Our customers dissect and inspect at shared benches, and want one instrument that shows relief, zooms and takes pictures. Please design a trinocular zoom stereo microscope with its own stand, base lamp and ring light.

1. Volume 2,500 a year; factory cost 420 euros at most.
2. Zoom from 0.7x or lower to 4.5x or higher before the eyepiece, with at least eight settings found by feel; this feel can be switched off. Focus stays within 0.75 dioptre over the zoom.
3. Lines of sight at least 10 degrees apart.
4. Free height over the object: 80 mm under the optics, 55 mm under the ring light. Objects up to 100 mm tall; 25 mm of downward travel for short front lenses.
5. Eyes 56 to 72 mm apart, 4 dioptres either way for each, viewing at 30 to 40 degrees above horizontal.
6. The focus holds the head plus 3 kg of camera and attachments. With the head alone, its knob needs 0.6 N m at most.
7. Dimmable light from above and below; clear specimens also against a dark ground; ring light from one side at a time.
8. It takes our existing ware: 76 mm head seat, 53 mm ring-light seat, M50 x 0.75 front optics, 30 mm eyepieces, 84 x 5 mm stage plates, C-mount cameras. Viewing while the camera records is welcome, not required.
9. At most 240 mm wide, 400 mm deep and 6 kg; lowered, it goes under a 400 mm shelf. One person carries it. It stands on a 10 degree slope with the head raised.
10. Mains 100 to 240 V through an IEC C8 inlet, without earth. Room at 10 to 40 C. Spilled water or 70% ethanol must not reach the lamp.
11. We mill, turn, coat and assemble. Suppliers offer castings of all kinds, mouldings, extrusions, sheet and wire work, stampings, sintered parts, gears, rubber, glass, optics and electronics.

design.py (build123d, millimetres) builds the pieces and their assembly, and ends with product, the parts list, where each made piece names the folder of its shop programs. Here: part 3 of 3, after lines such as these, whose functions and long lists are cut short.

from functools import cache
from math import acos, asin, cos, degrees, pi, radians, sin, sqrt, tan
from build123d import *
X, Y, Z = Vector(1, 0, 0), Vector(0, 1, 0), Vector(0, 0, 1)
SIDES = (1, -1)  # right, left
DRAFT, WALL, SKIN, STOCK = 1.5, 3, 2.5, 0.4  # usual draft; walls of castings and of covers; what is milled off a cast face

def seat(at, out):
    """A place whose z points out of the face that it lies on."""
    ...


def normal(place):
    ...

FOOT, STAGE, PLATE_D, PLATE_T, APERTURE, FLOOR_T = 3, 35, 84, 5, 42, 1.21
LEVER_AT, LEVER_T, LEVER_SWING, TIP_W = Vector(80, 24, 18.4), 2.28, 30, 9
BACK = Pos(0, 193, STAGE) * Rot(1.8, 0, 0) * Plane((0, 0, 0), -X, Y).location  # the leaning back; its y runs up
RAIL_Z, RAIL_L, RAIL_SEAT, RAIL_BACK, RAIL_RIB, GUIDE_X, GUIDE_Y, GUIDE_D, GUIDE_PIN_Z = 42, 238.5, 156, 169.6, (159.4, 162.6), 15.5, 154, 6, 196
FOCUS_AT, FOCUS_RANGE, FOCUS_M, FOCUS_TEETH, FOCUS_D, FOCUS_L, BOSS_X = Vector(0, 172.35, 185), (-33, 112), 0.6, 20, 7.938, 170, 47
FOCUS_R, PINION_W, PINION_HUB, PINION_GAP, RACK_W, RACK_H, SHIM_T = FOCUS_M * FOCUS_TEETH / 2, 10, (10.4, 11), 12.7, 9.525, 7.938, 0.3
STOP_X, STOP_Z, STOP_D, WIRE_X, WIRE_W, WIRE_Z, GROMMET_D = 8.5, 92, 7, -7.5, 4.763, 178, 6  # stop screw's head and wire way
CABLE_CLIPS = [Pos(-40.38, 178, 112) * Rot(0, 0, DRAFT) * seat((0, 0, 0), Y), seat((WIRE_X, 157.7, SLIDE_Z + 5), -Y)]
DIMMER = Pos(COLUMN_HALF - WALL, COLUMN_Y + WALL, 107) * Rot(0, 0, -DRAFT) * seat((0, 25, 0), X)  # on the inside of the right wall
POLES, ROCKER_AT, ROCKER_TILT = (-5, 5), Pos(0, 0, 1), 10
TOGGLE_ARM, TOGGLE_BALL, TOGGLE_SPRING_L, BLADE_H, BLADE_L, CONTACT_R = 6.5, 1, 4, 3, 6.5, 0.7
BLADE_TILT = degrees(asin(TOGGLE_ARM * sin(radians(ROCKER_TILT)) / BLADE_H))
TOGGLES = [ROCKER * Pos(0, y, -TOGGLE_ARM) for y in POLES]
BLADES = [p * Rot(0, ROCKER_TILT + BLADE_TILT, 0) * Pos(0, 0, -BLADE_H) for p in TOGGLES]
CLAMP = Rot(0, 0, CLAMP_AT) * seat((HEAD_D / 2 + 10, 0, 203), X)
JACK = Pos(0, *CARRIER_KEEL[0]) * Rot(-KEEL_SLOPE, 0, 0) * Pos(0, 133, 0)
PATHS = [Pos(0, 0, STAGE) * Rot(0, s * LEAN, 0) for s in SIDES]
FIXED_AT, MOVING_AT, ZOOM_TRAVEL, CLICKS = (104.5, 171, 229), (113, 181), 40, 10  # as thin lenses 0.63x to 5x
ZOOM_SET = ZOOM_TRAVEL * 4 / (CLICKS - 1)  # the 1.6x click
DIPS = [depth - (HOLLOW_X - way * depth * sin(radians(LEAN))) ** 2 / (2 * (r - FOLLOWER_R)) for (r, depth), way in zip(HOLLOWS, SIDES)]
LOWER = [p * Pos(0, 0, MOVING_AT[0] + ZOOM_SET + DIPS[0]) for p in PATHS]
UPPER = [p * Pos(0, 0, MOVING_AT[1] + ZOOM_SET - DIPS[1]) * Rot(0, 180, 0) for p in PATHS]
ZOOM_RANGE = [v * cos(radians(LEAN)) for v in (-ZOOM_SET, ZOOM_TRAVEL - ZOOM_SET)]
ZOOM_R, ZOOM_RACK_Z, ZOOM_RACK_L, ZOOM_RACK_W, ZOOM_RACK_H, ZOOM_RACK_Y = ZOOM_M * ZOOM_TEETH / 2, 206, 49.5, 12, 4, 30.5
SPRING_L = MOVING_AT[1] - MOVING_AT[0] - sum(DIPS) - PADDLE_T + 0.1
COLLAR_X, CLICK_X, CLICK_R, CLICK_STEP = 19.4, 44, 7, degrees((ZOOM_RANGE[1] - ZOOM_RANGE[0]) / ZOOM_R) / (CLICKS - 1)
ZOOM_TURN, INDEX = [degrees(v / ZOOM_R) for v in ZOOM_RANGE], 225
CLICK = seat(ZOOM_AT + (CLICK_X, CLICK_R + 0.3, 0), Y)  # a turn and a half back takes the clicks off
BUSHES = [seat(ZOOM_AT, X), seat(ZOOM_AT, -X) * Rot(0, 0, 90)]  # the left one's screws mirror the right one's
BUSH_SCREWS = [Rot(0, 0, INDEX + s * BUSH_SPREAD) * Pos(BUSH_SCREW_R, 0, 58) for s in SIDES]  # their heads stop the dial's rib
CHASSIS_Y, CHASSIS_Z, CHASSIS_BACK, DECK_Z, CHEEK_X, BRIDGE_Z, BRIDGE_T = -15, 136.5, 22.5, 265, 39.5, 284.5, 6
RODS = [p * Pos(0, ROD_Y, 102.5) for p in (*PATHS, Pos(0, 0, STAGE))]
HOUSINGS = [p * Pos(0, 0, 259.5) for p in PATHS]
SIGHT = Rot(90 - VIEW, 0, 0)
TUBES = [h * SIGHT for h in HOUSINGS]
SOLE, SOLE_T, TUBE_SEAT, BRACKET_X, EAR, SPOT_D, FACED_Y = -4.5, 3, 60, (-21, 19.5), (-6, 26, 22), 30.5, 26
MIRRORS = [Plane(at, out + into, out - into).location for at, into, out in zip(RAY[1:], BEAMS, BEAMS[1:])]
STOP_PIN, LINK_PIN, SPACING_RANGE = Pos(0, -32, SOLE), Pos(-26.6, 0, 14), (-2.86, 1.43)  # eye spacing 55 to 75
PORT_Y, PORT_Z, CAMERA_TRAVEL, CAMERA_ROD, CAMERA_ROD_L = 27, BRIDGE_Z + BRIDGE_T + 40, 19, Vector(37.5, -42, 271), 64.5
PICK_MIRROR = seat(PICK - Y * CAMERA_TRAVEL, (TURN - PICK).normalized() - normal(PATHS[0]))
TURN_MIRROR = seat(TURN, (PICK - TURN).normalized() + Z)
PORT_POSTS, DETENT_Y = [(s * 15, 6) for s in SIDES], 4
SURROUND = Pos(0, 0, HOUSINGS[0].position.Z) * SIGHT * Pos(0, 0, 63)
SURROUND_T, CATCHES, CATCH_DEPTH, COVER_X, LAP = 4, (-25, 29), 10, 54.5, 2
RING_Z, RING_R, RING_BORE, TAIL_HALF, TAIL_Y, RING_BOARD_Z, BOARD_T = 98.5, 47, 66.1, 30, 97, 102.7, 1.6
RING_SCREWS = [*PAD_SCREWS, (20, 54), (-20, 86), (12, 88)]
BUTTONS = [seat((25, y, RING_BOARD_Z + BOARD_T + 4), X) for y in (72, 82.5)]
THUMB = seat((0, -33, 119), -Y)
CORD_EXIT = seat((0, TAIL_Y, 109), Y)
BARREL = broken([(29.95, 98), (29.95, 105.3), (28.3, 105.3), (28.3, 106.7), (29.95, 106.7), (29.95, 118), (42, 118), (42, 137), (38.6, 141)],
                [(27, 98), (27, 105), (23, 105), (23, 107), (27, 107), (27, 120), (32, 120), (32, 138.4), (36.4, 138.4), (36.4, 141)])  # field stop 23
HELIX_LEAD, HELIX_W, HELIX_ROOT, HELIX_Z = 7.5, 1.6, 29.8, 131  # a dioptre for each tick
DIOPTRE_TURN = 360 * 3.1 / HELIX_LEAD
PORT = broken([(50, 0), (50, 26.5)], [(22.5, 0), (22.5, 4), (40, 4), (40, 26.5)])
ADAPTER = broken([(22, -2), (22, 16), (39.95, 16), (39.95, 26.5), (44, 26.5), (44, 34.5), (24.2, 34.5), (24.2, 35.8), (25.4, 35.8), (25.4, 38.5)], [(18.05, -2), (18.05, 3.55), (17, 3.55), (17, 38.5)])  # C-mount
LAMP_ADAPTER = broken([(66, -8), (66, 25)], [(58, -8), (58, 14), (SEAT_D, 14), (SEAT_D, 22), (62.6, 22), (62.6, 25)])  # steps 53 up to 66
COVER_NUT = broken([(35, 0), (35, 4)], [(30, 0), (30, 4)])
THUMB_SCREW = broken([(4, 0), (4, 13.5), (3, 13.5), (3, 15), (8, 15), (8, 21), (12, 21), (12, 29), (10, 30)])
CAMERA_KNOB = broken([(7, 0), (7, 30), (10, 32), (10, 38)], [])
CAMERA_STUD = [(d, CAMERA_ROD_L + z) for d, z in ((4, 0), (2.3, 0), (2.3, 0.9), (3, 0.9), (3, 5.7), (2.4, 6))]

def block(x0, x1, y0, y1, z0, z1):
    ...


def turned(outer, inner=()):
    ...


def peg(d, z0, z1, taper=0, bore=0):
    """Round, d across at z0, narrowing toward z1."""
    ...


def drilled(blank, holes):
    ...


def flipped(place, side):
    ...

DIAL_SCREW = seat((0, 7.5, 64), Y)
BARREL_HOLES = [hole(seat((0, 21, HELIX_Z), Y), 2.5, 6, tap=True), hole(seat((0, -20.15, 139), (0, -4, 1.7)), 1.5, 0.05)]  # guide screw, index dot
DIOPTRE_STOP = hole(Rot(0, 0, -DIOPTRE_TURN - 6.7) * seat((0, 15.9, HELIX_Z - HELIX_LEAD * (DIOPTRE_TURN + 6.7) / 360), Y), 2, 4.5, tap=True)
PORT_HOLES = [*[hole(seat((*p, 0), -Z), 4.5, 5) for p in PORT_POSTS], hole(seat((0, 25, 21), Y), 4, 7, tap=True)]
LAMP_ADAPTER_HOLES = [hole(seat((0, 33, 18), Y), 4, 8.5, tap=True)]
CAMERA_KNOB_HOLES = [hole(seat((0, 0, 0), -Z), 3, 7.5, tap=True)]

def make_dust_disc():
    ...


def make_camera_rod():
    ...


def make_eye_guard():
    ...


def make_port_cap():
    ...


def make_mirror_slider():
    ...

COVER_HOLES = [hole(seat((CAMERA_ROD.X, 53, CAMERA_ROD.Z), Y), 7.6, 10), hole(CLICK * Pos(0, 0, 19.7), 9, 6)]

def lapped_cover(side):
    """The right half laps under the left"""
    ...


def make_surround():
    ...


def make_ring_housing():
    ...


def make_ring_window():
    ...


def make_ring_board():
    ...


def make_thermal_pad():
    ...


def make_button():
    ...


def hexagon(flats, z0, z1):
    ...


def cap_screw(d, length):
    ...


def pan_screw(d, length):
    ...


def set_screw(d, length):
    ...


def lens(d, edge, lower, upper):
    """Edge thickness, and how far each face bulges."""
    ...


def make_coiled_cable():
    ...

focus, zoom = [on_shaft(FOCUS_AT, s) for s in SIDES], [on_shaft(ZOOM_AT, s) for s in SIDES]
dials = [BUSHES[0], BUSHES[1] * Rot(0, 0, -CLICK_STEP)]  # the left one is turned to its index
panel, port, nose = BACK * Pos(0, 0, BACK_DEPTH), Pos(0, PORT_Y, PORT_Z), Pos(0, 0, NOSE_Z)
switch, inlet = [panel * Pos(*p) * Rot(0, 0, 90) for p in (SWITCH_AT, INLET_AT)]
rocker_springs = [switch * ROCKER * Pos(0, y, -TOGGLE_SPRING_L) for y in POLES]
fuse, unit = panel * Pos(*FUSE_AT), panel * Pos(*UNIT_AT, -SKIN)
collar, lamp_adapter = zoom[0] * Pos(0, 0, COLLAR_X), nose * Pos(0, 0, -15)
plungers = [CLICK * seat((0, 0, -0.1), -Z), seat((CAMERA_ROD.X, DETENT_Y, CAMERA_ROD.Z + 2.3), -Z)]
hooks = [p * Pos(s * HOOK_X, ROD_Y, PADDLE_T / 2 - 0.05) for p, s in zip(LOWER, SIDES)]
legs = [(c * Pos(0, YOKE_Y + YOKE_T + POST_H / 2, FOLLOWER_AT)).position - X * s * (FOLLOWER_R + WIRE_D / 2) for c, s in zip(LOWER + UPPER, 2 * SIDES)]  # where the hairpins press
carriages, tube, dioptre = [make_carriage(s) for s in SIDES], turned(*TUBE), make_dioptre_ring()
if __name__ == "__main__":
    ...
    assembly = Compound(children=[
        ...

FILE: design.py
        *[p * Pos(0, 0, TUBE_SEAT) * make_dust_disc() for p in TUBES],  # Dust disc
        *[p * drilled(turned(*BARREL), BARREL_HOLES) for p in TUBES],  # Eyepiece barrel
        *[p * Pos(0, 0, 106) * Torus(14.5, 0.5) for p in TUBES],  # Eyepiece O-ring
        *[p * BARREL_HOLES[0]["place"] * (set_screw(2.5, 4.75) + peg(1.5, -6, -4.75)) for p in TUBES],  # Guide screw
        *[p * dioptre for p in TUBES],  # Dioptre ring
        *[p * DIOPTRE_STOP["place"] * set_screw(2, 3) for p in TUBES],  # Dioptre stop screw
        *[p * seat((0, 0, 136.3 + s * 7.3), Z * s) * lens(25, 6.6, 3.7, 0.45) for p in TUBES for s in SIDES],  # Eye lens
        *[p * Pos(0, 0, 145.5) * make_eye_guard() for p in TUBES],  # Eye guard
        make_mirror_slider(),  # Mirror slider
        *[p * peg(20, -2, 0) for p in (PICK_MIRROR, TURN_MIRROR)],  # Camera mirror
        seat(CAMERA_ROD, Y) * make_camera_rod(),  # Camera rod
        seat((CAMERA_ROD.X, CHASSIS_BACK, CAMERA_ROD.Z), Y) * drilled(turned(*CAMERA_KNOB), CAMERA_KNOB_HOLES),  # Camera knob
        *[port * Pos(*p, -40) * (hexagon(7, 0, 40) + peg(4, -8, 0) - peg(4, 32, 40)) for p in PORT_POSTS],  # Port standoff
        port * drilled(turned(*PORT), PORT_HOLES),  # Camera port
        *[port * Pos(*p, 4) * cap_screw(4, 10) for p in PORT_POSTS],  # Port screw
        port * turned(*ADAPTER),  # Camera adapter
        port * Pos(0, 0, 2) * lens(18, 3, 0.4, 0.4),  # Camera lens
        port * PORT_HOLES[-1]["place"] * Pos(0, 0, -0.025) * set_screw(4, 5),  # Adapter screw
        port * Pos(0, 0, 30.5) * make_port_cap(),  # Port cap
        drilled(lapped_cover(1), COVER_HOLES),  # Right cover
        lapped_cover(-1),  # Left cover
        *[p * Pos(0, 0, COVER_X) * turned(*COVER_NUT) for p in zoom],  # Cover nut
        SURROUND * make_surround(),  # Tube surround
        lamp_adapter * drilled(turned(*LAMP_ADAPTER), LAMP_ADAPTER_HOLES),  # Adapter ring
        lamp_adapter * LAMP_ADAPTER_HOLES[0]["place"] * Pos(0, 0, -1.525) * set_screw(4, 5),  # Adapter screw
        make_ring_housing(),  # Ring housing
        THUMB * turned(*THUMB_SCREW),  # Thumb screw
        Pos(0, 0, RING_BOARD_Z) * make_ring_board(),  # Ring board
        Pos(0, 0, RING_BOARD_Z + BOARD_T) * make_thermal_pad(),  # Thermal pad
        *[seat((*p, RING_BOARD_Z), -Z) * pan_screw(2.5, 6) for p in RING_SCREWS],  # Ring screw
        Pos(0, 0, RING_Z) * make_ring_window(),  # Ring window
        *[p * (block(-3.2, 4, -3.6, 3.6, -3.5, 0) - peg(3.6, -1.25, 0)) for p in BUTTONS],  # Tact switch
        *[p * peg(3.5, -1, 2.4) for p in BUTTONS],  # Tact plunger
        *[p * make_button() for p in BUTTONS],  # Button
        make_coiled_cable(),  # Coiled cable
    ])

    def each(name, count=2):
        return [f"{name}-{k + 1}" for k in range(count)]

    def one(*names, k=1):
        return [f"{name}-{k}" for name in names]

    def made(material, finish, *names, **more):
        return {name: {"folder": name.lower().replace(" ", "_"), "material": material, "finish": finish, **more} for name in names}

    def bought(what, material, finish, grams, **more):
        return {"bought": what, "material": material, "finish": finish, "grams": grams, **more}

    def thread(male, d, pitch, z0, z1, place=Pos()):
        return {"male": male, "d": d, "pitch": pitch, "from": (place * Pos(0, 0, z0)).position, "to": (place * Pos(0, 0, z1)).position}

    def joint(name, kind, on, place, span=None, **more):
        return {"name": name, "type": kind, "on": on, "moves": name, "at": place.position, "axis": normal(place), **({"range": span} if span else {}), **more}

    def put(copies, way=None, travel=30, **more):
        return {"put": [copies] if isinstance(copies, str) else copies, **({"from": way, "travel": travel} if way else {}), **more}

    def pair(name, places, travel=60, first=1):
        return [put(f"{name}-{first + k}", normal(p), travel) for k, p in enumerate(places)]

    def group(name, steps, way=None, travel=30, **more):
        return [{"group": name, "steps": steps}, put("@" + name, way, travel, **more)]

    def housing_steps(k, side):
        up, faces = normal(HOUSINGS[k - 1]), [normal(HOUSINGS[k - 1] * flipped(m, SIDES[k - 1])) for m in MIRRORS]
        cemented = [put(f"{side} mirror block-1"), *[put(f"Mirror-{4 * k - 3 + m}", up if m > 1 else -faces[m], 50) for m in (3, 2, 1, 0)]]
        return [put(f"{side} bracket-1", up, 70), put(f"Wave washer-{k}", up, 60), put(f"Pivot bush-{k}", up, 60),
                *group(f"mirrors {k}", cemented, path=[up * 4, Y * 3, up * 60]), put(each("Block screw", 3 * k)[-3:], up, 60)]

    def eyepiece_steps(k):
        tube = TUBES[k - 1]
        out = normal(tube)
        ring = [put(f"Dioptre ring-{k}"), put(f"Dioptre stop screw-{k}", normal(tube * DIOPTRE_STOP["place"])), put(f"Eye lens-{2 * k - 1}", out), put(f"Eye lens-{2 * k}", -out), put(f"Eye guard-{k}", out),
                put(f"Eyepiece barrel-{k}", -out), put(f"Guide screw-{k}", Plane(tube).y_dir), put(f"Eyepiece O-ring-{k}", -out)]
        return group(f"eyepiece {k}", ring, out)

    def end(copy, by, place, **more):
        return {"on": copy, "by": by, "at": place.position, "out": normal(place), **more}

    def plug(board, ref, **more):
        return {"board": f"{board} board-1", "ref": ref, **more}

    def wires(a, b, size, amps, *nets):
        return [[net, f"{a}.{k + 1}", f"{b}.{k + 1}", f"{size} {colour}", amps] for k, (net, colour) in enumerate(zip(nets, ("red", "black", "yellow")))]

    def act(name, moves, grip, place, by, *curve, hold="Base-1"):
        return {"act": name, "joint": moves, "from": curve[0][0], "to": curve[-1][0], "grip": grip + "-1", "at": place.position, "hold": hold, "by": by, "curve": curve, "source": "worked"}

    white, black, anodised, glass = "white paint", "black paint", "black anodised", ("glass", "clear glass")
    ball_seats = [p * Rot(180, 0, 0) for p in plungers]
    travellers = ["lower right carriage", "lower left carriage", "upper right carriage", "upper left carriage"]
    cells = list(zip(("Carriage A-1", "Carriage B-1", "Carriage B-2", "Carriage A-2"), each("Zoom lens") + each("Upper zoom lens")))
    focus_turn = [degrees(v / FOCUS_R) for v in FOCUS_RANGE]
    rocker_switch = "snap-in rocker switch 250 V 6 A, two poles, 21 x 24, 3 N, with coil springs of 1.5 N/mm, free length 5.4"
    mains = [("L", "live", 15, "fuse in"), ("L1", "fuse out", 18, "L in"), ("L2", "L out", 23, "unit L"), ("N", "neutral", 44, "N in"), ("N1", "N out", 23, "unit N")]
    product = {
        "name": "Trinocular zoom stereo microscope 0.63x-5x",
        "yearly": 2500,
        "pieces": {
            **made("aluminium A380", white, "Base", "Column", "Carrier"),
            **made("aluminium A380", black, "Handle", "Ring housing", "Chassis", "Carriage A", "Carriage B", "Zoom slide"),
            **made("aluminium A380", black, "Nose", threads=[thread(False, 50, 0.75, 0, 4.5)]),
            **made("aluminium A380", black, "Bridge", threads=[thread(False, 22, 0.5, SOLE - 5.5, SOLE, h) for h in HOUSINGS]),
            **made("aluminium A380", black, "Right bracket", "Left bracket", threads=[thread(False, 26, 1, 55, TUBE_SEAT, SIGHT)]),
            **made("zinc", black, "Focus hub", "Zoom dial"),
            **made("ABS", "white plastic", "Right cover", "Left cover"),
            **made("PC-ABS V0", "#d8d8da plastic", "Rear cover"),
            **made("PC-ABS V0", "black plastic", "Mains cover"),
            **made("ABS", "black plastic", "Tube surround", "Focus knob", "Left focus knob", "Zoom knob", "Light knob", "Lever tip", "Button"),
            **made("PBT-GF30", "black plastic", "Right mirror block", "Left mirror block", "Mirror slider"),
            **made("TPE", "black rubber", "Eye guard", "Port cap"),
            **made("silicone", "grey rubber", "Thermal pad"),
            **made("aluminium 6063-T6", anodised, "Right rail", "Left rail"),
            **made("aluminium 6061-T6", anodised, "Focus slide", "Camera port", "Camera knob", "Adapter ring", "Eyepiece barrel", "Dioptre ring"),
            **made("aluminium 6061-T6", anodised, "Camera adapter", threads=[thread(True, 25.4, 0.794, 35.8, 38.5)]),
            **made("aluminium 6061-T6", white, "Eyepiece tube", threads=[thread(True, 26, 1, 55, 59.4)]),
            **made("aluminium 6061-T6", anodised, "Glass ring", threads=[thread(True, 50, 0.75, 0, 4)]),
            **made("aluminium 6061-T6", anodised, "Zoom bush", threads=[thread(False, 7, 0.75, 0, 9.7, BUSHES[0].inverse() * CLICK), thread(True, 30, 1, 53.5, 58)]),
            **made("aluminium 6061-T6", anodised, "Cover nut", threads=[thread(False, 30, 1, 0, 4)]),
            **made("stainless steel 303", "blackened steel", "Thumb screw", threads=[thread(True, 4, 0.7, 0, 13.5)]),
            **made("stainless steel 303", "blackened steel", "Click screw", threads=[thread(True, 7, 0.75, 0, 8.1)]),
            **made("stainless steel 303", "stainless steel", "Lever screw", threads=[thread(True, 4, 0.7, -7, -1.3)]),
            **made("stainless steel 303", "stainless steel", "Camera rod", threads=[thread(True, 3, 0.5, CAMERA_STUD[3][1], CAMERA_STUD[-1][1])]),
            **made("stainless steel 304", "stainless steel", "Rack shim"),
            **made("brass C360", "brass", "Focus rack", "Stop ring"),
            **made("brass C360", "brass", "Pivot bush", threads=[thread(True, 22, 0.5, -3.3, -1)]),
            **made("stainless steel 303", "stainless steel", "Focus shaft", "Focus pinion", "Zoom shaft", "Click collar"),
            **made("brass C360", "nickel", "Shoulder screw", threads=[thread(True, 2.5, 0.45, -3.4, -0.9)]),
            **made("acetal (POM)", "white plastic", "Zoom rack", "Zoom pinion"),
            **made("acetal (POM)", "black plastic", "Friction washer"),
            **made("acetal (POM)", "grey plastic", "Slide rod"),
            **made("galvanised steel DX51D", "zinc steel", "Floor plate"),
            **made("galvanised steel DX51D", black, "Darkfield lever"),
            **made("aluminium 5052-H32", white, "Carrier lid"),
            **made("stainless spring steel 301", "stainless steel", "Stage spring", "Hairpin spring", flexible=True),
            **made("stainless steel 304", "stainless steel", "Carriage spring"),
            **made("FR4", "green circuit board", "Control board", "Ring board"),
            **made("FR4", "black circuit board", "Lamp board"),
            **made("acrylic", "white plastic", "Diffuser"),
            **made("PC", "clear", "Ring window"),
            **made("PET", "black plastic", "Dust disc"),
            **made("borosilicate glass 3.3", "clear", "Stage plate", "Dust glass"),
            **made("borosilicate glass 3.3", "clear", "Lamp window", folder="dust_glass"),
            **{f"{name} screw": {"bought": size} for size, names in {
                "ISO7045 M3x6": ["Floor", "Spring", "Lid"], "ISO7045 M3x5": ["Lamp"], "ISO7045 M3x30": ["Rear"], "ISO7045 M2.5x8": ["Block"], "ISO7045 M2.5x6": ["Ring"],
                "ISO4762 M4x10": ["Column", "Port"], "ISO4762 M4x12": ["Drag"], "ISO4762 M3x8": ["Rail", "Chassis"], "ISO4762 M3x25": ["Bush"], "ISO10642 M3x8": ["Handle", "Bridge"], "ISO10642 M4x20": ["Carrier"],
                "ISO4762 M4x6": ["Stop"], "ISO7045 M2x6": ["Zoom rack"], "ISO4026 M3x4": ["Dial", "Collar"], "ISO4026 M2x3": ["Stop ring", "Dioptre stop"], "ISO4026 M4x5": ["Adapter"], "TAPPING 2.9x9.5": ["Unit", "Inlet", "Mains cover"]}.items() for name in names},
            "Rack screw": {"bought": "ISO10642 M3x16", "finish": "blackened steel"},
            "Clamp screw": {"bought": "ISO4026 M6x10", "finish": "blackened steel"},
            **{name: {"bought": size} for name, size in {
                "Foot": "FOOT 10x3", "Lamp standoff": "STANDOFF M3x4", "Lever washer": "DIN137 M6", "Stop pin": "ISO2338 3x8", "Link pin": "ISO2338 3x10", "Eyepiece O-ring": "ORING 28x1"}.items()},
            "Drag washer": bought("thick washer DIN 7349 M4", "mild steel", "zinc steel", 1.2),
            **{name: bought("coiled spring pin 2.5 x 12", "spring steel", "blackened steel", 0.3) for name in ("Spring pin", "Hub pin", "Rod pin")},
            "Focus bush": bought("flanged plain bush 8 x 10 x 7.5, flange 15, plastic", "filled pa6 with solid lubricant", "dark grey plastic", 0.45),
            "Disc spring": bought("disc spring DIN 2093 A, 8 x 4.2 x 0.4, 210 N", "spring steel 51CrV4", "blackened steel", 0.11, flexible=True),
            "Wave washer": bought("wave spring washer for bearing 6200, 29.6 x 24.7 x 0.4, 45 N", "spring steel", "bright steel", 0.66, flexible=True),
            "Zoom washer": bought("wave spring washer for bearing 624, 12.6 x 10 x 0.2, 15 N", "spring steel", "bright steel", 0.07, flexible=True),  # the two give 25 N mm of drag
            "Guide screw": bought("set screw with dog point ISO 4028 M2.5 x 6", "mild steel", "blackened steel", 0.15, threads=[thread(True, 2.5, 0.45, -4.75, 0)]),
            "Hairpin screw": bought("slotted pan screw with large head DIN 921 M2.5 x 4", "mild steel", "zinc steel", 0.55, threads=[thread(True, 2.5, 0.45, -4, 0)]),
            "Guide rod": bought("hardened ground shaft 5 h6 x 128, ends chamfered", "hardened shaft steel", "chrome", 20),
            "Plunger": bought("spring ball plunger M4, 9 long, 4 to 9 N", "mild steel", "blackened steel", 0.67, threads=[thread(True, 4, 0.7, -9, 0)]),
            "Plunger ball": bought("spring ball plunger M4, 9 long, 4 to 9 N", "hardened steel", "hardened steel", 0.064),
            "Port standoff": bought("brass hexagon spacer M4 x 40, male and female", "brass", "brass", 14.4, threads=[thread(True, 4, 0.7, -1, -8), thread(False, 4, 0.7, 40, 32)]),
            "Front lens": bought("achromatic doublet 18 mm, f 55.2 mm, coated", *glass, 2.8),
            "Zoom lens": bought("achromatic doublet 16 mm, f -29.6 mm, coated", *glass, 1.7),
            "Upper zoom lens": bought("achromatic doublet 16 mm, f -31.9 mm, coated", *glass, 1.7),
            "Middle lens": bought("achromatic doublet 14 mm, f 40.6 mm, coated", *glass, 1.7),
            "Rear lens": bought("achromatic doublet 20 mm, f 75.8 mm, coated", *glass, 2.2),
            "Camera lens": bought("achromatic doublet 18 mm, f 88 mm, coated", *glass, 2.6),
            "Eye lens": bought("cemented eyepiece doublet 25 mm, f 50 mm, coated", *glass, 11.5),  # two make a 10x eyepiece
            "Mirror": bought("elliptical front-surface mirror 30 x 21 x 2", "glass", "silver", 2.5),
            "Camera mirror": bought("front-surface mirror 20 x 2", "glass", "silver", 1.6),
            "Encoder": bought("rotary encoder EC11 with push switch, 20 detents, 10 N mm, 5 N, D shaft 6 x 20", "zinc steel", "zinc steel", 4.5, threads=[thread(True, 7, 0.75, 0.5, 7)]),
            "Encoder nut": bought("panel nut M7 x 0.75", "mild steel", "zinc steel", 0.75, threads=[thread(False, 7, 0.75, 0, 2)]),
            "Encoder shaft": bought("rotary encoder EC11 with push switch, 20 detents, 10 N mm, 5 N, D shaft 6 x 20", "aluminium", "aluminium", 1),
            "Power switch": bought(rocker_switch, "pa66", "black plastic", 4.3),
            "Rocker": bought(rocker_switch, "pa66", "black plastic", 1.6),
            "Rocker plunger": bought(rocker_switch, "pa66", "white plastic", 0.02),
            "Rocker spring": bought(rocker_switch, "spring steel", "bright steel", 0.03),
            "Contact blade": bought(rocker_switch, "brass", "silver", 0.3),
            "Tact switch": bought("tactile switch 6 x 6, right-angle, through-hole, 1.6 N", "pa66", "black plastic", 0.5),
            "Tact plunger": bought("tactile switch 6 x 6, right-angle, through-hole, 1.6 N", "pa66", "black plastic", 0.1),
            "Mains inlet": bought("IEC appliance inlet C8, 2.5 A 250 V, class II, screwed, solder pins", "pa66", "black plastic", 5),
            "Fuse holder": bought("snap-in panel fuse holder with fuse 5 x 20, T 1 A, 250 V", "pa66", "black plastic", 5),
            "Power unit": bought("potted power supply 100-240 V to 12 V, 2 A, 24 W, class II, with fuse and leads", "potted plastic case", "black plastic", 95),
            "Grommet": bought("rubber sleeve 6 x 4.4 x 13", "rubber", "black rubber", 0.2),
            "Cable clip": bought("rubber cable clip for 2 mm", "rubber", "black rubber", 0.1),
            "Lamp socket": bought("RJ12 panel socket, snap-in, with leads", "pa66", "black plastic", 4),

            "Coiled cable": bought("coiled cable 3 x 0.14 mm2 with RJ12 plug and strain relief", "TPU", "black plastic", 14),
        },
        "bodies": {
            "stand": ["Base-1"],
            "plate": ["Stage plate-1"],
            "darkfield": one("Darkfield lever", "Diffuser", "Lever tip"),
            "power": ["Rocker-1"],
            **{f"{name.lower()} {k}": one(name, k=k) for name in ("Rocker plunger", "Contact blade") for k in (1, 2)},
            "dimmer": one("Encoder shaft", "Light knob"),
            "focus knobs": one("Focus shaft", "Focus pinion", "Spring pin", "Focus knob", "Left focus knob") + [c for n in ("Hub pin", "Focus hub", "Drag washer", "Drag screw") for c in each(n)] + each("Disc spring", 6),
            "head": one("Focus slide", "Focus rack", "Rack shim", "Stop screw", "Grommet", "Carrier", "Carrier lid", "Clamp screw", "Lamp socket", "Nose", "Glass ring", "Dust glass", "Chassis", "Stop ring", "Stop ring screw", "Bridge",
                        "Camera port", "Camera adapter", "Camera lens", "Right cover", "Left cover", "Tube surround", "Adapter ring", "Ring housing", "Ring board", "Thermal pad", "Ring window", "Coiled cable") + one("Camera mirror", "Cable clip", "Plunger", k=2)
            + [c for n in ("Lid screw", "Chassis screw", "Front lens", "Middle lens", "Rear lens", "Zoom bush", "Zoom washer", "Pivot bush", "Wave washer", "Stop pin", "Port standoff", "Port screw", "Adapter screw", "Cover nut", "Tact switch") for c in each(n)]
            + each("Rack screw", 3) + each("Carrier screw", 3) + each("Guide rod", 3) + each("Bridge screw", 4) + each("Bush screw", 4) + each("Ring screw", 6),
            "zoom knobs": one("Zoom shaft", "Zoom pinion", "Click collar", "Collar screw") + ["Spring pin-2"] + each("Zoom dial") + each("Dial screw") + each("Zoom knob"),
            "zoom slide": one("Zoom slide", "Zoom rack") + each("Zoom rack screw") + each("Hairpin screw"),
            **{name: [*cells[k], f"Shoulder screw-{k + 1}"] for k, name in enumerate(travellers)},
            "click screw": one("Click screw", "Plunger"),
            "click ball": ["Plunger ball-1"],
            "camera ball": ["Plunger ball-2"],
            "right tube": one("Right bracket", "Right mirror block", "Link pin", "Eyepiece tube", "Dust disc") + each("Block screw", 3) + each("Mirror", 4),
            "left tube": one("Left bracket", "Left mirror block") + one("Eyepiece tube", "Dust disc", k=2) + each("Block screw", 6)[3:] + each("Mirror", 8)[4:],
            **{f"eyepiece {k}": one("Eyepiece barrel", "Guide screw", "Eyepiece O-ring", k=k) for k in (1, 2)},
            **{f"dioptre {k}": one("Dioptre ring", "Dioptre stop screw", "Eye guard", k=k) + each("Eye lens", 2 * k)[-2:] for k in (1, 2)},
            "camera switch": one("Mirror slider", "Camera mirror", "Camera rod", "Camera knob"),
            "cap": ["Port cap-1"],
            "thumb screw": ["Thumb screw-1"],
            **{f"button {k}": one("Tact plunger", "Button", k=k) for k in (1, 2)},
        },
        "joins": [  # drag, stop and shoulder screws, plungers and pivot bushes also take thread lock
            *[[c, other, how] for other, how, copies in (
                ("Floor plate-1", "glue", each("Foot", 4)), ("Floor plate-1", "press", each("Lamp standoff")), ("Darkfield lever-1", "glue", one("Diffuser", "Lever tip")),
                ("Rod pin-1", "press", one("Right rail", "Slide rod")), ("Rod pin-2", "press", ["Left rail-1", "Slide rod-2"]),
                ("Column-1", "press", each("Focus bush")), ("Focus shaft-1", "press", ["Spring pin-1", *each("Hub pin")]), ("Zoom shaft-1", "press", ["Spring pin-2"]),
                ("Base-1", "glue", ["Lamp window-1"]), ("Column-1", "glue", ["Cable clip-1"]), ("Focus slide-1", "glue", ["Cable clip-2", "Grommet-1"]),
                ("Control board-1", "solder", ["Encoder-1"]), ("Ring board-1", "solder", each("Tact switch")),
                ("Encoder shaft-1", "press", ["Light knob-1"]), ("Rear cover-1", "snap", one("Power switch", "Fuse holder")), ("Carrier-1", "snap", ["Lamp socket-1"]),
                ("Glass ring-1", "glue", ["Dust glass-1"]), ("Chassis-1", "press", each("Guide rod", 3)), ("Chassis-1", "glue", each("Front lens") + each("Middle lens") + each("Rear lens")),
                ("Bridge-1", "press", each("Stop pin")), ("Bridge-1", "glue", ["Camera mirror-2"]), ("Right bracket-1", "press", ["Link pin-1"]),
                ("Right mirror block-1", "glue", each("Mirror", 4)), ("Left mirror block-1", "glue", each("Mirror", 8)[4:]), ("Mirror slider-1", "glue", ["Camera mirror-1"]),
                ("Right bracket-1", "glue", ["Dust disc-1"]), ("Left bracket-1", "glue", ["Dust disc-2"]),
                ("Camera rod-1", "glue", ["Mirror slider-1"]), ("Camera adapter-1", "glue", ["Camera lens-1"]), ("Right cover-1", "snap", ["Tube surround-1"]),
                ("Left cover-1", "snap", ["Tube surround-1"]), ("Ring housing-1", "glue", ["Ring window-1"]), ("Ring housing-1", "snap", ["Coiled cable-1"])) for c in copies],
            *[[*one(a, b, k=k), how] for a, b, how in (("Zoom knob", "Zoom dial", "glue"), ("Button", "Tact plunger", "glue")) for k in (1, 2)],
            *[[*one("Eye guard", "Dioptre ring", k=k), "press"] for k in (1, 2)],  # stretched on, and pulled off by hand
            ["Lever screw-1", "Base-1", "glue"], *[[*one("Guide screw", "Eyepiece barrel", k=k), "glue"] for k in (1, 2)],  # thread lock
            ["Focus knob-1", "Focus hub-1", "glue"], ["Left focus knob-1", "Focus hub-2", "glue"],
            *[[glass, carriage, "glue"] for carriage, glass in cells],
            *[[f"Eye lens-{k + 1}", f"Dioptre ring-{k // 2 + 1}", "glue"] for k in range(4)],
        ],
        "joints": [
            joint("plate", "slide", "stand", Pos(0, 0, STAGE), [0, PLATE_T - 0.5], lifts_off=True),  # pressed at the back, it tips up 7 mm and is taken right out; this is its way in the recess
            joint("darkfield", "hinge", "stand", seat(LEVER_AT, -Z), [0, LEVER_SWING], holds_by=one("Lever washer", "Darkfield lever")),
            joint("power", "hinge", "stand", switch * ROCKER_AT * seat((0, 0, 0), Y), [0, 2 * ROCKER_TILT], holds_by=one("Rocker plunger", "Contact blade")),
            *[joint(f"rocker plunger {k + 1}", "slide", "power", switch * p, [0, 0.7]) for k, p in enumerate(TOGGLES)],
            *[joint(f"contact blade {k + 1}", "hinge", "stand", switch * p * seat((0, 0, 0), -Y), [0, 2 * BLADE_TILT]) for k, p in enumerate(BLADES)],
            joint("dimmer", "turn-slide", "stand", DIMMER, {"slide": [-0.5, 0], "turn": [-180, 180]}),  # it turns without end
            joint("focus knobs", "hinge", "stand", focus[1], focus_turn, holds_by=one("Friction washer", "Focus hub")),  # a washer may slip on either face
            joint("head", "slide", "stand", Pos(0, GUIDE_Y, FOCUS_AT.Z), FOCUS_RANGE),  # unclamped, the zoom body, camera adapter and ring light also turn and come off
            joint("zoom knobs", "hinge", "head", zoom[1], ZOOM_TURN, holds_by=one("Zoom washer", "Zoom dial")),
            joint("zoom slide", "slide", "head", RODS[2], ZOOM_RANGE),
            *[joint(name, "slide", "head", RODS[k % 2], [v - ZOOM_SET - SIDES[k // 2] * DIPS[k // 2] for v in (0, ZOOM_TRAVEL)]) for k, name in enumerate(travellers)],
            joint("click screw", "screw", "head", CLICK, [0, 5000], pitch=0.75, comes_out=True),
            *[joint(name, "slide", on, p, [0, 0.8]) for name, on, p in zip(("click ball", "camera ball"), ("click screw", "head"), ball_seats)],
            joint("right tube", "hinge", "head", HOUSINGS[0], SPACING_RANGE, holds_by=one("Wave washer", "Right bracket")),
            joint("left tube", "hinge", "head", HOUSINGS[1] * Rot(180, 0, 0), SPACING_RANGE, holds_by=["Wave washer-2", "Left bracket-1"]),
            *[joint(f"eyepiece {k + 1}", "slide", on, TUBES[k], [0, 25], loose=True) for k, on in enumerate(("right tube", "left tube"))],
            *[joint(f"dioptre {k + 1}", "screw", f"eyepiece {k + 1}", p, [-DIOPTRE_TURN, DIOPTRE_TURN], pitch=HELIX_LEAD) for k, p in enumerate(TUBES)],  # 5 dioptres each way
            joint("camera switch", "slide", "head", seat(CAMERA_ROD, Y), [0, CAMERA_TRAVEL], holds_by=["Plunger ball-2", "Camera rod-1"]),
            joint("cap", "slide", "head", port, [0, 15], loose=True),
            joint("thumb screw", "screw", "head", THUMB, [0, 7200], pitch=0.7, comes_out=True),
            *[joint(f"button {k + 1}", "slide", "head", p * Rot(180, 0, 0), [0, 0.25]) for k, p in enumerate(BUTTONS)],
        ],
        "stops": [{"joint": name, "at": at, "between": one(*between)} for name, ends, between in (
            ("darkfield", (0, LEVER_SWING), ("Lever tip", "Base")), ("head", FOCUS_RANGE, ("Stop screw", "Right rail")), ("right tube", SPACING_RANGE, ("Right bracket", "Stop pin")),
            ("power", (0, 2 * ROCKER_TILT), ("Contact blade", "Power switch")),
            ("camera switch", [0], ("Camera knob", "Chassis")), ("camera switch", [CAMERA_TRAVEL], ("Mirror slider", "Chassis"))) for at in ends]
        + [{"joint": "zoom knobs", "at": at, "between": ["Zoom dial-1", screw]} for at, screw in zip(ZOOM_TURN, each("Bush screw")[::-1])]  # the stop ring and the top deck lie 0.4 further on
        + [{"joint": f"dioptre {k}", "at": s * DIOPTRE_TURN, "between": one(*between, k=k)} for k in (1, 2) for s, between in zip(SIDES, (("Dioptre stop screw", "Guide screw"), ("Dioptre ring", "Eyepiece barrel")))],
        "couples": [{"follows": "head", "drive": "focus knobs", "ratio": radians(FOCUS_R), "between": one("Focus rack", "Focus pinion")},
                    {"follows": "zoom slide", "drive": "zoom knobs", "ratio": radians(ZOOM_R), "between": one("Zoom rack", "Zoom pinion")}],
        "loops": [{"type": "slot", "between": ["left tube", "right tube"], "at": (HOUSINGS[0] * LINK_PIN * Pos(0, 0, 6.2)).position, "axis": normal(HOUSINGS[0]), "along": X},
                  *[{"type": "ball", "between": [f"rocker plunger {k + 1}", f"contact blade {k + 1}"], "at": (switch * p).position, "axis": Plane(switch).y_dir} for k, p in enumerate(TOGGLES)]],
        "followers": [{"joint": "click ball", "between": one("Plunger ball", "Click collar"), "toward": -1}, {"joint": "camera ball", "between": ["Plunger ball-2", "Camera rod-1"], "toward": -1},
                      *[{"joint": name, "between": [f"Shoulder screw-{k + 1}", "Zoom slide-1"], "toward": SIDES[k // 2]} for k, name in enumerate(travellers)]],
        "springs": [{"copy": f"Carriage spring-{k + 1}", "from": [travellers[k], p.position], "to": [travellers[k + 2], (p * Pos(0, 0, SPRING_L)).position]} for k, p in enumerate(hooks)]
        + [{"copy": f"Hairpin spring-{k + 1}", "from": [travellers[2 * k], legs[2 * k]], "to": [travellers[2 * k + 1], legs[2 * k + 1]]} for k in range(2)]
        + [{"copy": f"Rocker spring-{k + 1}", "from": [f"rocker plunger {k + 1}", p.position], "to": ["power", (p * Pos(0, 0, TOGGLE_SPRING_L)).position]} for k, p in enumerate(rocker_springs)],
        "bends": [one("Stage spring", "Stage plate")],
        "order": [
            put("Base-1"), put("Lamp window-1", Z), *group("lever", [put("Darkfield lever-1"), put("Diffuser-1", Z)], path=[[-13.5, 0, 0], [0, 0, -30]]),
            put("Lever washer-1", -Z), put("Lever screw-1", -Z), put("Lever tip-1", X), put("Stage spring-1", -Z, 40), put("Spring screw-1", -Z),
            put("Column-1", Z), put(each("Column screw", 4), -Z, 45), put("Handle-1", Y), put(each("Handle screw"), Z),
            *group("control", [put("Control board-1"), put(one("Encoder", "Encoder shaft"), normal(DIMMER))], path=[normal(DIMMER) * -21, [0, 50, 0]]),
            put("Encoder nut-1", normal(DIMMER)), put("Light knob-1", normal(DIMMER)),
            *group("right rail", [put("Right rail-1"), put("Slide rod-1", -X), put("Rod pin-1", X)], path=[[0, 1, 0], [-8, 0, 0], [0, 60, 0]]),
            *group("left rail", [put("Left rail-1"), put("Slide rod-2", X), put("Rod pin-2", -X)], Y, 60), put(each("Rail screw", 6), Y, 50),
            *group("carrier", [put("Carrier-1"), put("Lamp socket-1", -normal(JACK)), put("Focus slide-1", Y), put(each("Carrier screw", 3), Y), put("Grommet-1", Y),
                               put("Rack shim-1", Y), put("Focus rack-1", Y), put(each("Rack screw", 3), -Y)], Z, 260),
            put("Stop screw-1", Y, 50), *pair("Focus bush", focus), put("Focus pinion-1", Y, 40), put("Focus shaft-1", X, 190), put("Spring pin-1", Y, 40),
            *pair("Friction washer", focus), put(each("Hub pin"), Y), *pair("Focus hub", focus), *pair("Drag washer", focus), *pair("Disc spring", [p for p in focus for _ in range(3)]),
            *pair("Drag screw", focus), put("Focus knob-1", X), put("Left focus knob-1", -X), put(each("Cable clip"), Y, 50),
            *group("floor", [put("Floor plate-1"), put(each("Lamp standoff"), -Z), put("Lamp board-1", Z), put(each("Lamp screw"), Z), put(each("Foot", 4), -Z)], -Z), put(each("Floor screw", 3), -Z),
            *group("supply", [put("Rear cover-1"), put("Power unit-1", -normal(BACK)), put(each("Unit screw"), -normal(BACK)), put("Mains inlet-1", normal(BACK)), put(each("Inlet screw"), normal(BACK)),
                              put(one("Power switch", "Rocker") + each("Rocker plunger") + each("Rocker spring") + each("Contact blade"), normal(BACK)),
                              put("Fuse holder-1", normal(BACK)), put("Mains cover-1", -normal(BACK)), put(each("Mains cover screw"), normal(BACK))], normal(BACK)),
            put(each("Rear screw", 4), normal(BACK)), put("Carrier lid-1", Z), put(each("Lid screw"), Z),
            *group("head", [
                put("Chassis-1"), *[put(f"{name} lens-{k + 1}", -normal(p), 90) for name in ("Middle", "Front") for k, p in enumerate(PATHS)], *pair("Rear lens", PATHS),
                *group("zoom", [put("Zoom slide-1"), put(each("Carriage A") + each("Carriage B"), -Y), put(each("Shoulder screw", 4), Y),
                                *[put(cell[1], -normal(p)) for cell, p in zip(cells, LOWER + UPPER)], *pair("Carriage spring", zoom),
                                put(each("Hairpin spring"), Y), put(each("Hairpin screw"), Y), put("Zoom rack-1", Y), put(each("Zoom rack screw"), Y)], Y, 80),
                put("Stop ring-1", Y), *pair("Guide rod", RODS, 160), put("Stop ring screw-1", Y),
                *pair("Zoom bush", zoom), *pair("Bush screw", [b for b in BUSHES for _ in BUSH_SCREWS]), put("Click collar-1", path=[X * -16, Y * 40]),
                put("Zoom pinion-1", Y), put("Zoom shaft-1", X, 170), put(["Spring pin-2", "Collar screw-1"], Y),
                *group("slider", [put("Mirror slider-1"), put("Camera mirror-1", Y), put("Camera rod-1", Y)], -Y, 60), put(one("Plunger", "Plunger ball", k=2), Z),
                put("Nose-1", -Z, 100), put(each("Chassis screw"), Z, 80), *group("dust glass", [put("Glass ring-1"), put("Dust glass-1", Z)], -Z),
                put("Bridge-1", Z), put(each("Bridge screw", 4), Z), *pair("Stop pin", HOUSINGS), put("Camera mirror-2", Z), *housing_steps(1, "Right"), *housing_steps(2, "Left"),
                put("Link pin-1", normal(HOUSINGS[0])), *pair("Dust disc", TUBES),
                put(each("Port standoff"), Z), put("Camera port-1", Z), put(each("Port screw"), Z, 40),
                put("Right cover-1", X, 90), put("Left cover-1", -X, 90), *pair("Cover nut", zoom), put("Tube surround-1", normal(SURROUND)), *pair("Eyepiece tube", TUBES),
                put("Camera knob-1", Y, 40), *group("click", [put("Click screw-1"), put(one("Plunger", "Plunger ball"), Y, 40)], Y),
                *pair("Zoom washer", zoom), *pair("Zoom dial", zoom), *pair("Dial screw", [p * DIAL_SCREW for p in dials], 20), *pair("Zoom knob", zoom)], Z, 110),
            put("Clamp screw-1", normal(CLAMP)), *eyepiece_steps(1), *eyepiece_steps(2),
            *group("adapter", [put("Camera adapter-1"), put("Camera lens-1", -Z)], Z, 45), put("Adapter screw-1", Y), put("Port cap-1", Z),
            put("Adapter ring-1", -Z), put("Adapter screw-2", Y),
            *group("ring light", [put("Ring housing-1"), put("Coiled cable-1", in_place="threaded"),  # its tails go through the housing; it is plugged in once the ring is on
                                  put("Thermal pad-1", -Z), *group("ring board", [put("Ring board-1"), *[put(one("Tact switch", "Tact plunger", k=k), Z) for k in (1, 2)]], -Z),
                                  put(each("Ring screw", 6), -Z), put(each("Button"), X)], -Z),
            put("Thumb screw-1", -Y), put("Ring window-1", -Z), put("Stage plate-1", Z),
        ],
        "show": [{"move": {"power": 2 * ROCKER_TILT}, "seconds": 0.2}, {"light": True, "seconds": 0.5},
                 {"move": {"focus knobs": 660}, "seconds": 1.3}, {"move": {"focus knobs": 0}, "seconds": 1.2}, {"move": {"right tube": SPACING_RANGE[0]}, "seconds": 0.6},
                 {"move": {"zoom knobs": ZOOM_TURN[0]}, "seconds": 0.8}, {"move": {"zoom knobs": ZOOM_TURN[1]}, "seconds": 1.2}, {"move": {"darkfield": LEVER_SWING, "camera switch": CAMERA_TRAVEL}, "seconds": 0.8}],
        "carries": [{"on": ["Carrier-1"], "newtons": 35}],
        "harnesses": [
            {"name": "Mains", "after": "Fuse holder-1",  # class II, so no earth: the mains cover is the second insulation
             "ends": {**{name: end("Mains inlet-1", "solder", inlet * seat((1.2, y, -18), X)) for name, y in (("live", -4.3), ("neutral", 4.3))},
                      **{name: end("Fuse holder-1", "solder", fuse * seat((0, s * 4.3, -19), Y * s)) for name, s in (("fuse in", -1), ("fuse out", 1))},
                      **{f"{pole} {name}": end("Power switch-1", "solder", switch * seat((x, y, -18.5), way)) for pole, y in zip("LN", POLES) for name, x, way in (("in", -0.4, -X), ("out", 7.4, X))},
                      **{name: end("Power unit-1", "lead", unit * seat((x, -25, -18), -Y)) for name, x in (("unit L", 5), ("unit N", -5))}},
             "runs": [[a, length, b] for _, a, length, b in mains], "wires": [[net, a + ".1", b + ".1", "AWG22 600 V " + ("blue" if "N" in net else "brown"), 0.3] for net, a, _, b in mains]},
            {"name": "Supply", "after": "@floor",
             "ends": {"unit": end("Power unit-1", "lead", unit * seat((-21, -10, -14), -X)), "control": plug("Control", "J1")},
             "runs": [{"via": ["unit", 150, [35, 195, 205], [35, 203, 120], [22, 197, 106], "control"], "cover": "sleeve"}], "wires": wires("unit", "control", "AWG24 silicone", 0.7, "VIN", "GND")},
            {"name": "Base lamp", "after": "Cable clip-2", "ends": {"control": plug("Control", "J2"), "lamp": plug("Lamp", "J1")},
             "holds": {"ceiling": {"by": "tape", "on": "Base-1", "at": [22, 135, STAGE - WALL - 1.2], "along": -Y}},
             "runs": [["control", 130, [11, 178, 60], [11, 177, 26], [22, 158, 24], "ceiling", 125, [10, 78, 11], "lamp"]], "wires": wires("control", "lamp", "AWG26", 0.25, "+12V", "LAMP")},
            {"name": "Carrier", "after": "Cable clip-2", "ends": {"control": plug("Control", "J3", fitted_in_place=True), "socket": end("Lamp socket-1", "lead", JACK * Pos(0, 0, 16))},
             "holds": {name: {"by": clip, "at": p.position, "along": normal(p)} for name, clip, p in zip(("wall", "foot"), each("Cable clip"), CABLE_CLIPS)},
             "runs": [["control", 110, [0, 203, 92], [-30, 172, 104], "wall", 97, [-25, 202, 92], "foot"],
                      {"via": ["foot", 200, *[[WIRE_X, y, z] for y, z in ((153, 72), (153, WIRE_Z), (135, WIRE_Z), (85, 197))], "socket"], "dressed": True}],
             "wires": wires("control", "socket", "AWG28 silicone", 0.45, "+12V", "GND", "DIM")},
            {"name": "Ring light", "after": "Coiled cable-1", "ends": {"cable": end("Coiled cable-1", "lead", CORD_EXIT * seat((0, 0, -5), -Z)), "ring": plug("Ring", "J1")},
             "runs": [["cable", 62, [-13, 80, 111], [-8, 70, 111], "ring"]], "wires": wires("cable", "ring", "AWG26", 0.45, "+12V", "GND", "DIM")},
        ],
        "spec": {
            "size": [210, 355, 392], "grams": 5300, "volts": 230, "watts": 24,  # the power unit's rating, at 100 to 240 V; the lamps draw about 8 W
            "mates": [["Camera adapter-1", "C-mount male"]], "wetted": ["Stage plate-1"], "meets": ["water", "ethanol"], "range_c": [10, 40],
            "work": [{"drive": "focus knobs", "by": "hand", "out": "head", "travel": FOCUS_RANGE[1] - FOCUS_RANGE[0], "newtons": 35},
                     {"drive": "zoom knobs", "by": "finger", "out": "lower right carriage", "travel": ZOOM_TRAVEL, "newtons": 1}],
            "acts": [
                act("switch on", "power", "Rocker", switch * Pos(6, 0, 4.3), [*each("Rocker spring"), *[one("Rocker plunger", "Contact blade", k=k) for k in (1, 2)]],
                    (0, 0), (0.5, 3), (5, 1.7), (ROCKER_TILT, 0.3), (15, -1), (19.5, -1.8), (2 * ROCKER_TILT, 2)),
                act("key press", "dimmer.slide", "Light knob", DIMMER * Pos(0, 0, 25.5), ["dome of the bought encoder"], (0, 0), (-0.35, 5), (-0.5, 3)),
                act("set the brightness", "dimmer.turn", "Light knob", DIMMER * Pos(0, 10.8, 18), ["detents of the bought encoder"], (0, 3), (5, 10), (18, 3), (23, 10), (180, 3)),
                act("set the eye spacing", "right tube", "Eyepiece tube", TUBES[0] * Pos(17, 0, 100), [*[[face, f"{side} bracket-1"] for side, washer in zip(("Right", "Left"), each("Wave washer")) for face in (washer, "Bridge-1")], "grease"],
                    (0, 0), (-0.2, 5), (SPACING_RANGE[0], 4.5)),
                act("focus", "focus knobs", "Focus knob", focus[0] * Pos(0, 30, 89), [*[one("Friction washer", "Focus hub", k=k) for k in (1, 2)], *each("Disc spring", 6)], (0, 0), (3, 550), (10, 530), (focus_turn[1], 530)),
                act("knob detent", "zoom knobs", "Zoom knob", zoom[0] * Pos(0, 27, 80), [one("Plunger ball", "Click collar"), one("Zoom washer", "Zoom dial"), "grease"], (0, 30), (4, 70), (12, 40), (19, 15), (CLICK_STEP, 30)),
                act("set the dioptre", "dioptre 1", "Dioptre ring", TUBES[0] * Pos(18, 0, 142.5), ["grease"], (0, 0), (5, 30), (DIOPTRE_TURN, 25), hold="Eyepiece barrel-1"),
                act("swing to darkfield", "darkfield", "Lever tip", Pos(LEVER_AT + (26, TIP_W / 2, -1)), [one("Lever washer", "Darkfield lever")], (0, 0), (1, 4), (LEVER_SWING, 3.5)),
                act("choose ring segments", "button 1", "Button", BUTTONS[0] * Pos(0, 0, 6.5), ["dome of the bought switch"], (0, 0), (0.15, 1.6), (0.25, 1)),
                act("switch to the camera", "camera switch", "Camera knob", Pos(CAMERA_ROD.X + 5, 57, CAMERA_ROD.Z), [["Plunger ball-2", "Camera rod-1"], "grease"], (0, 0), (0.5, 5), (2, 2), (18, 2), (CAMERA_TRAVEL, -1)),
                act("loosen the ring light", "thumb screw", "Thumb screw", THUMB * Pos(6, 0, 25), [one("Thumb screw", "Adapter ring")], (0, 150), (20, 5), (720, 5), hold="Ring housing-1"),
                act("lift the stage plate", "plate", "Stage plate", Pos(-PLATE_D / 2, 0, STAGE), [one("Stage spring", "Stage plate")], (0, 0), (0.3, 1), (PLATE_T - 0.5, 0.7)),  # it is tipped up first
            ],
        },
    }
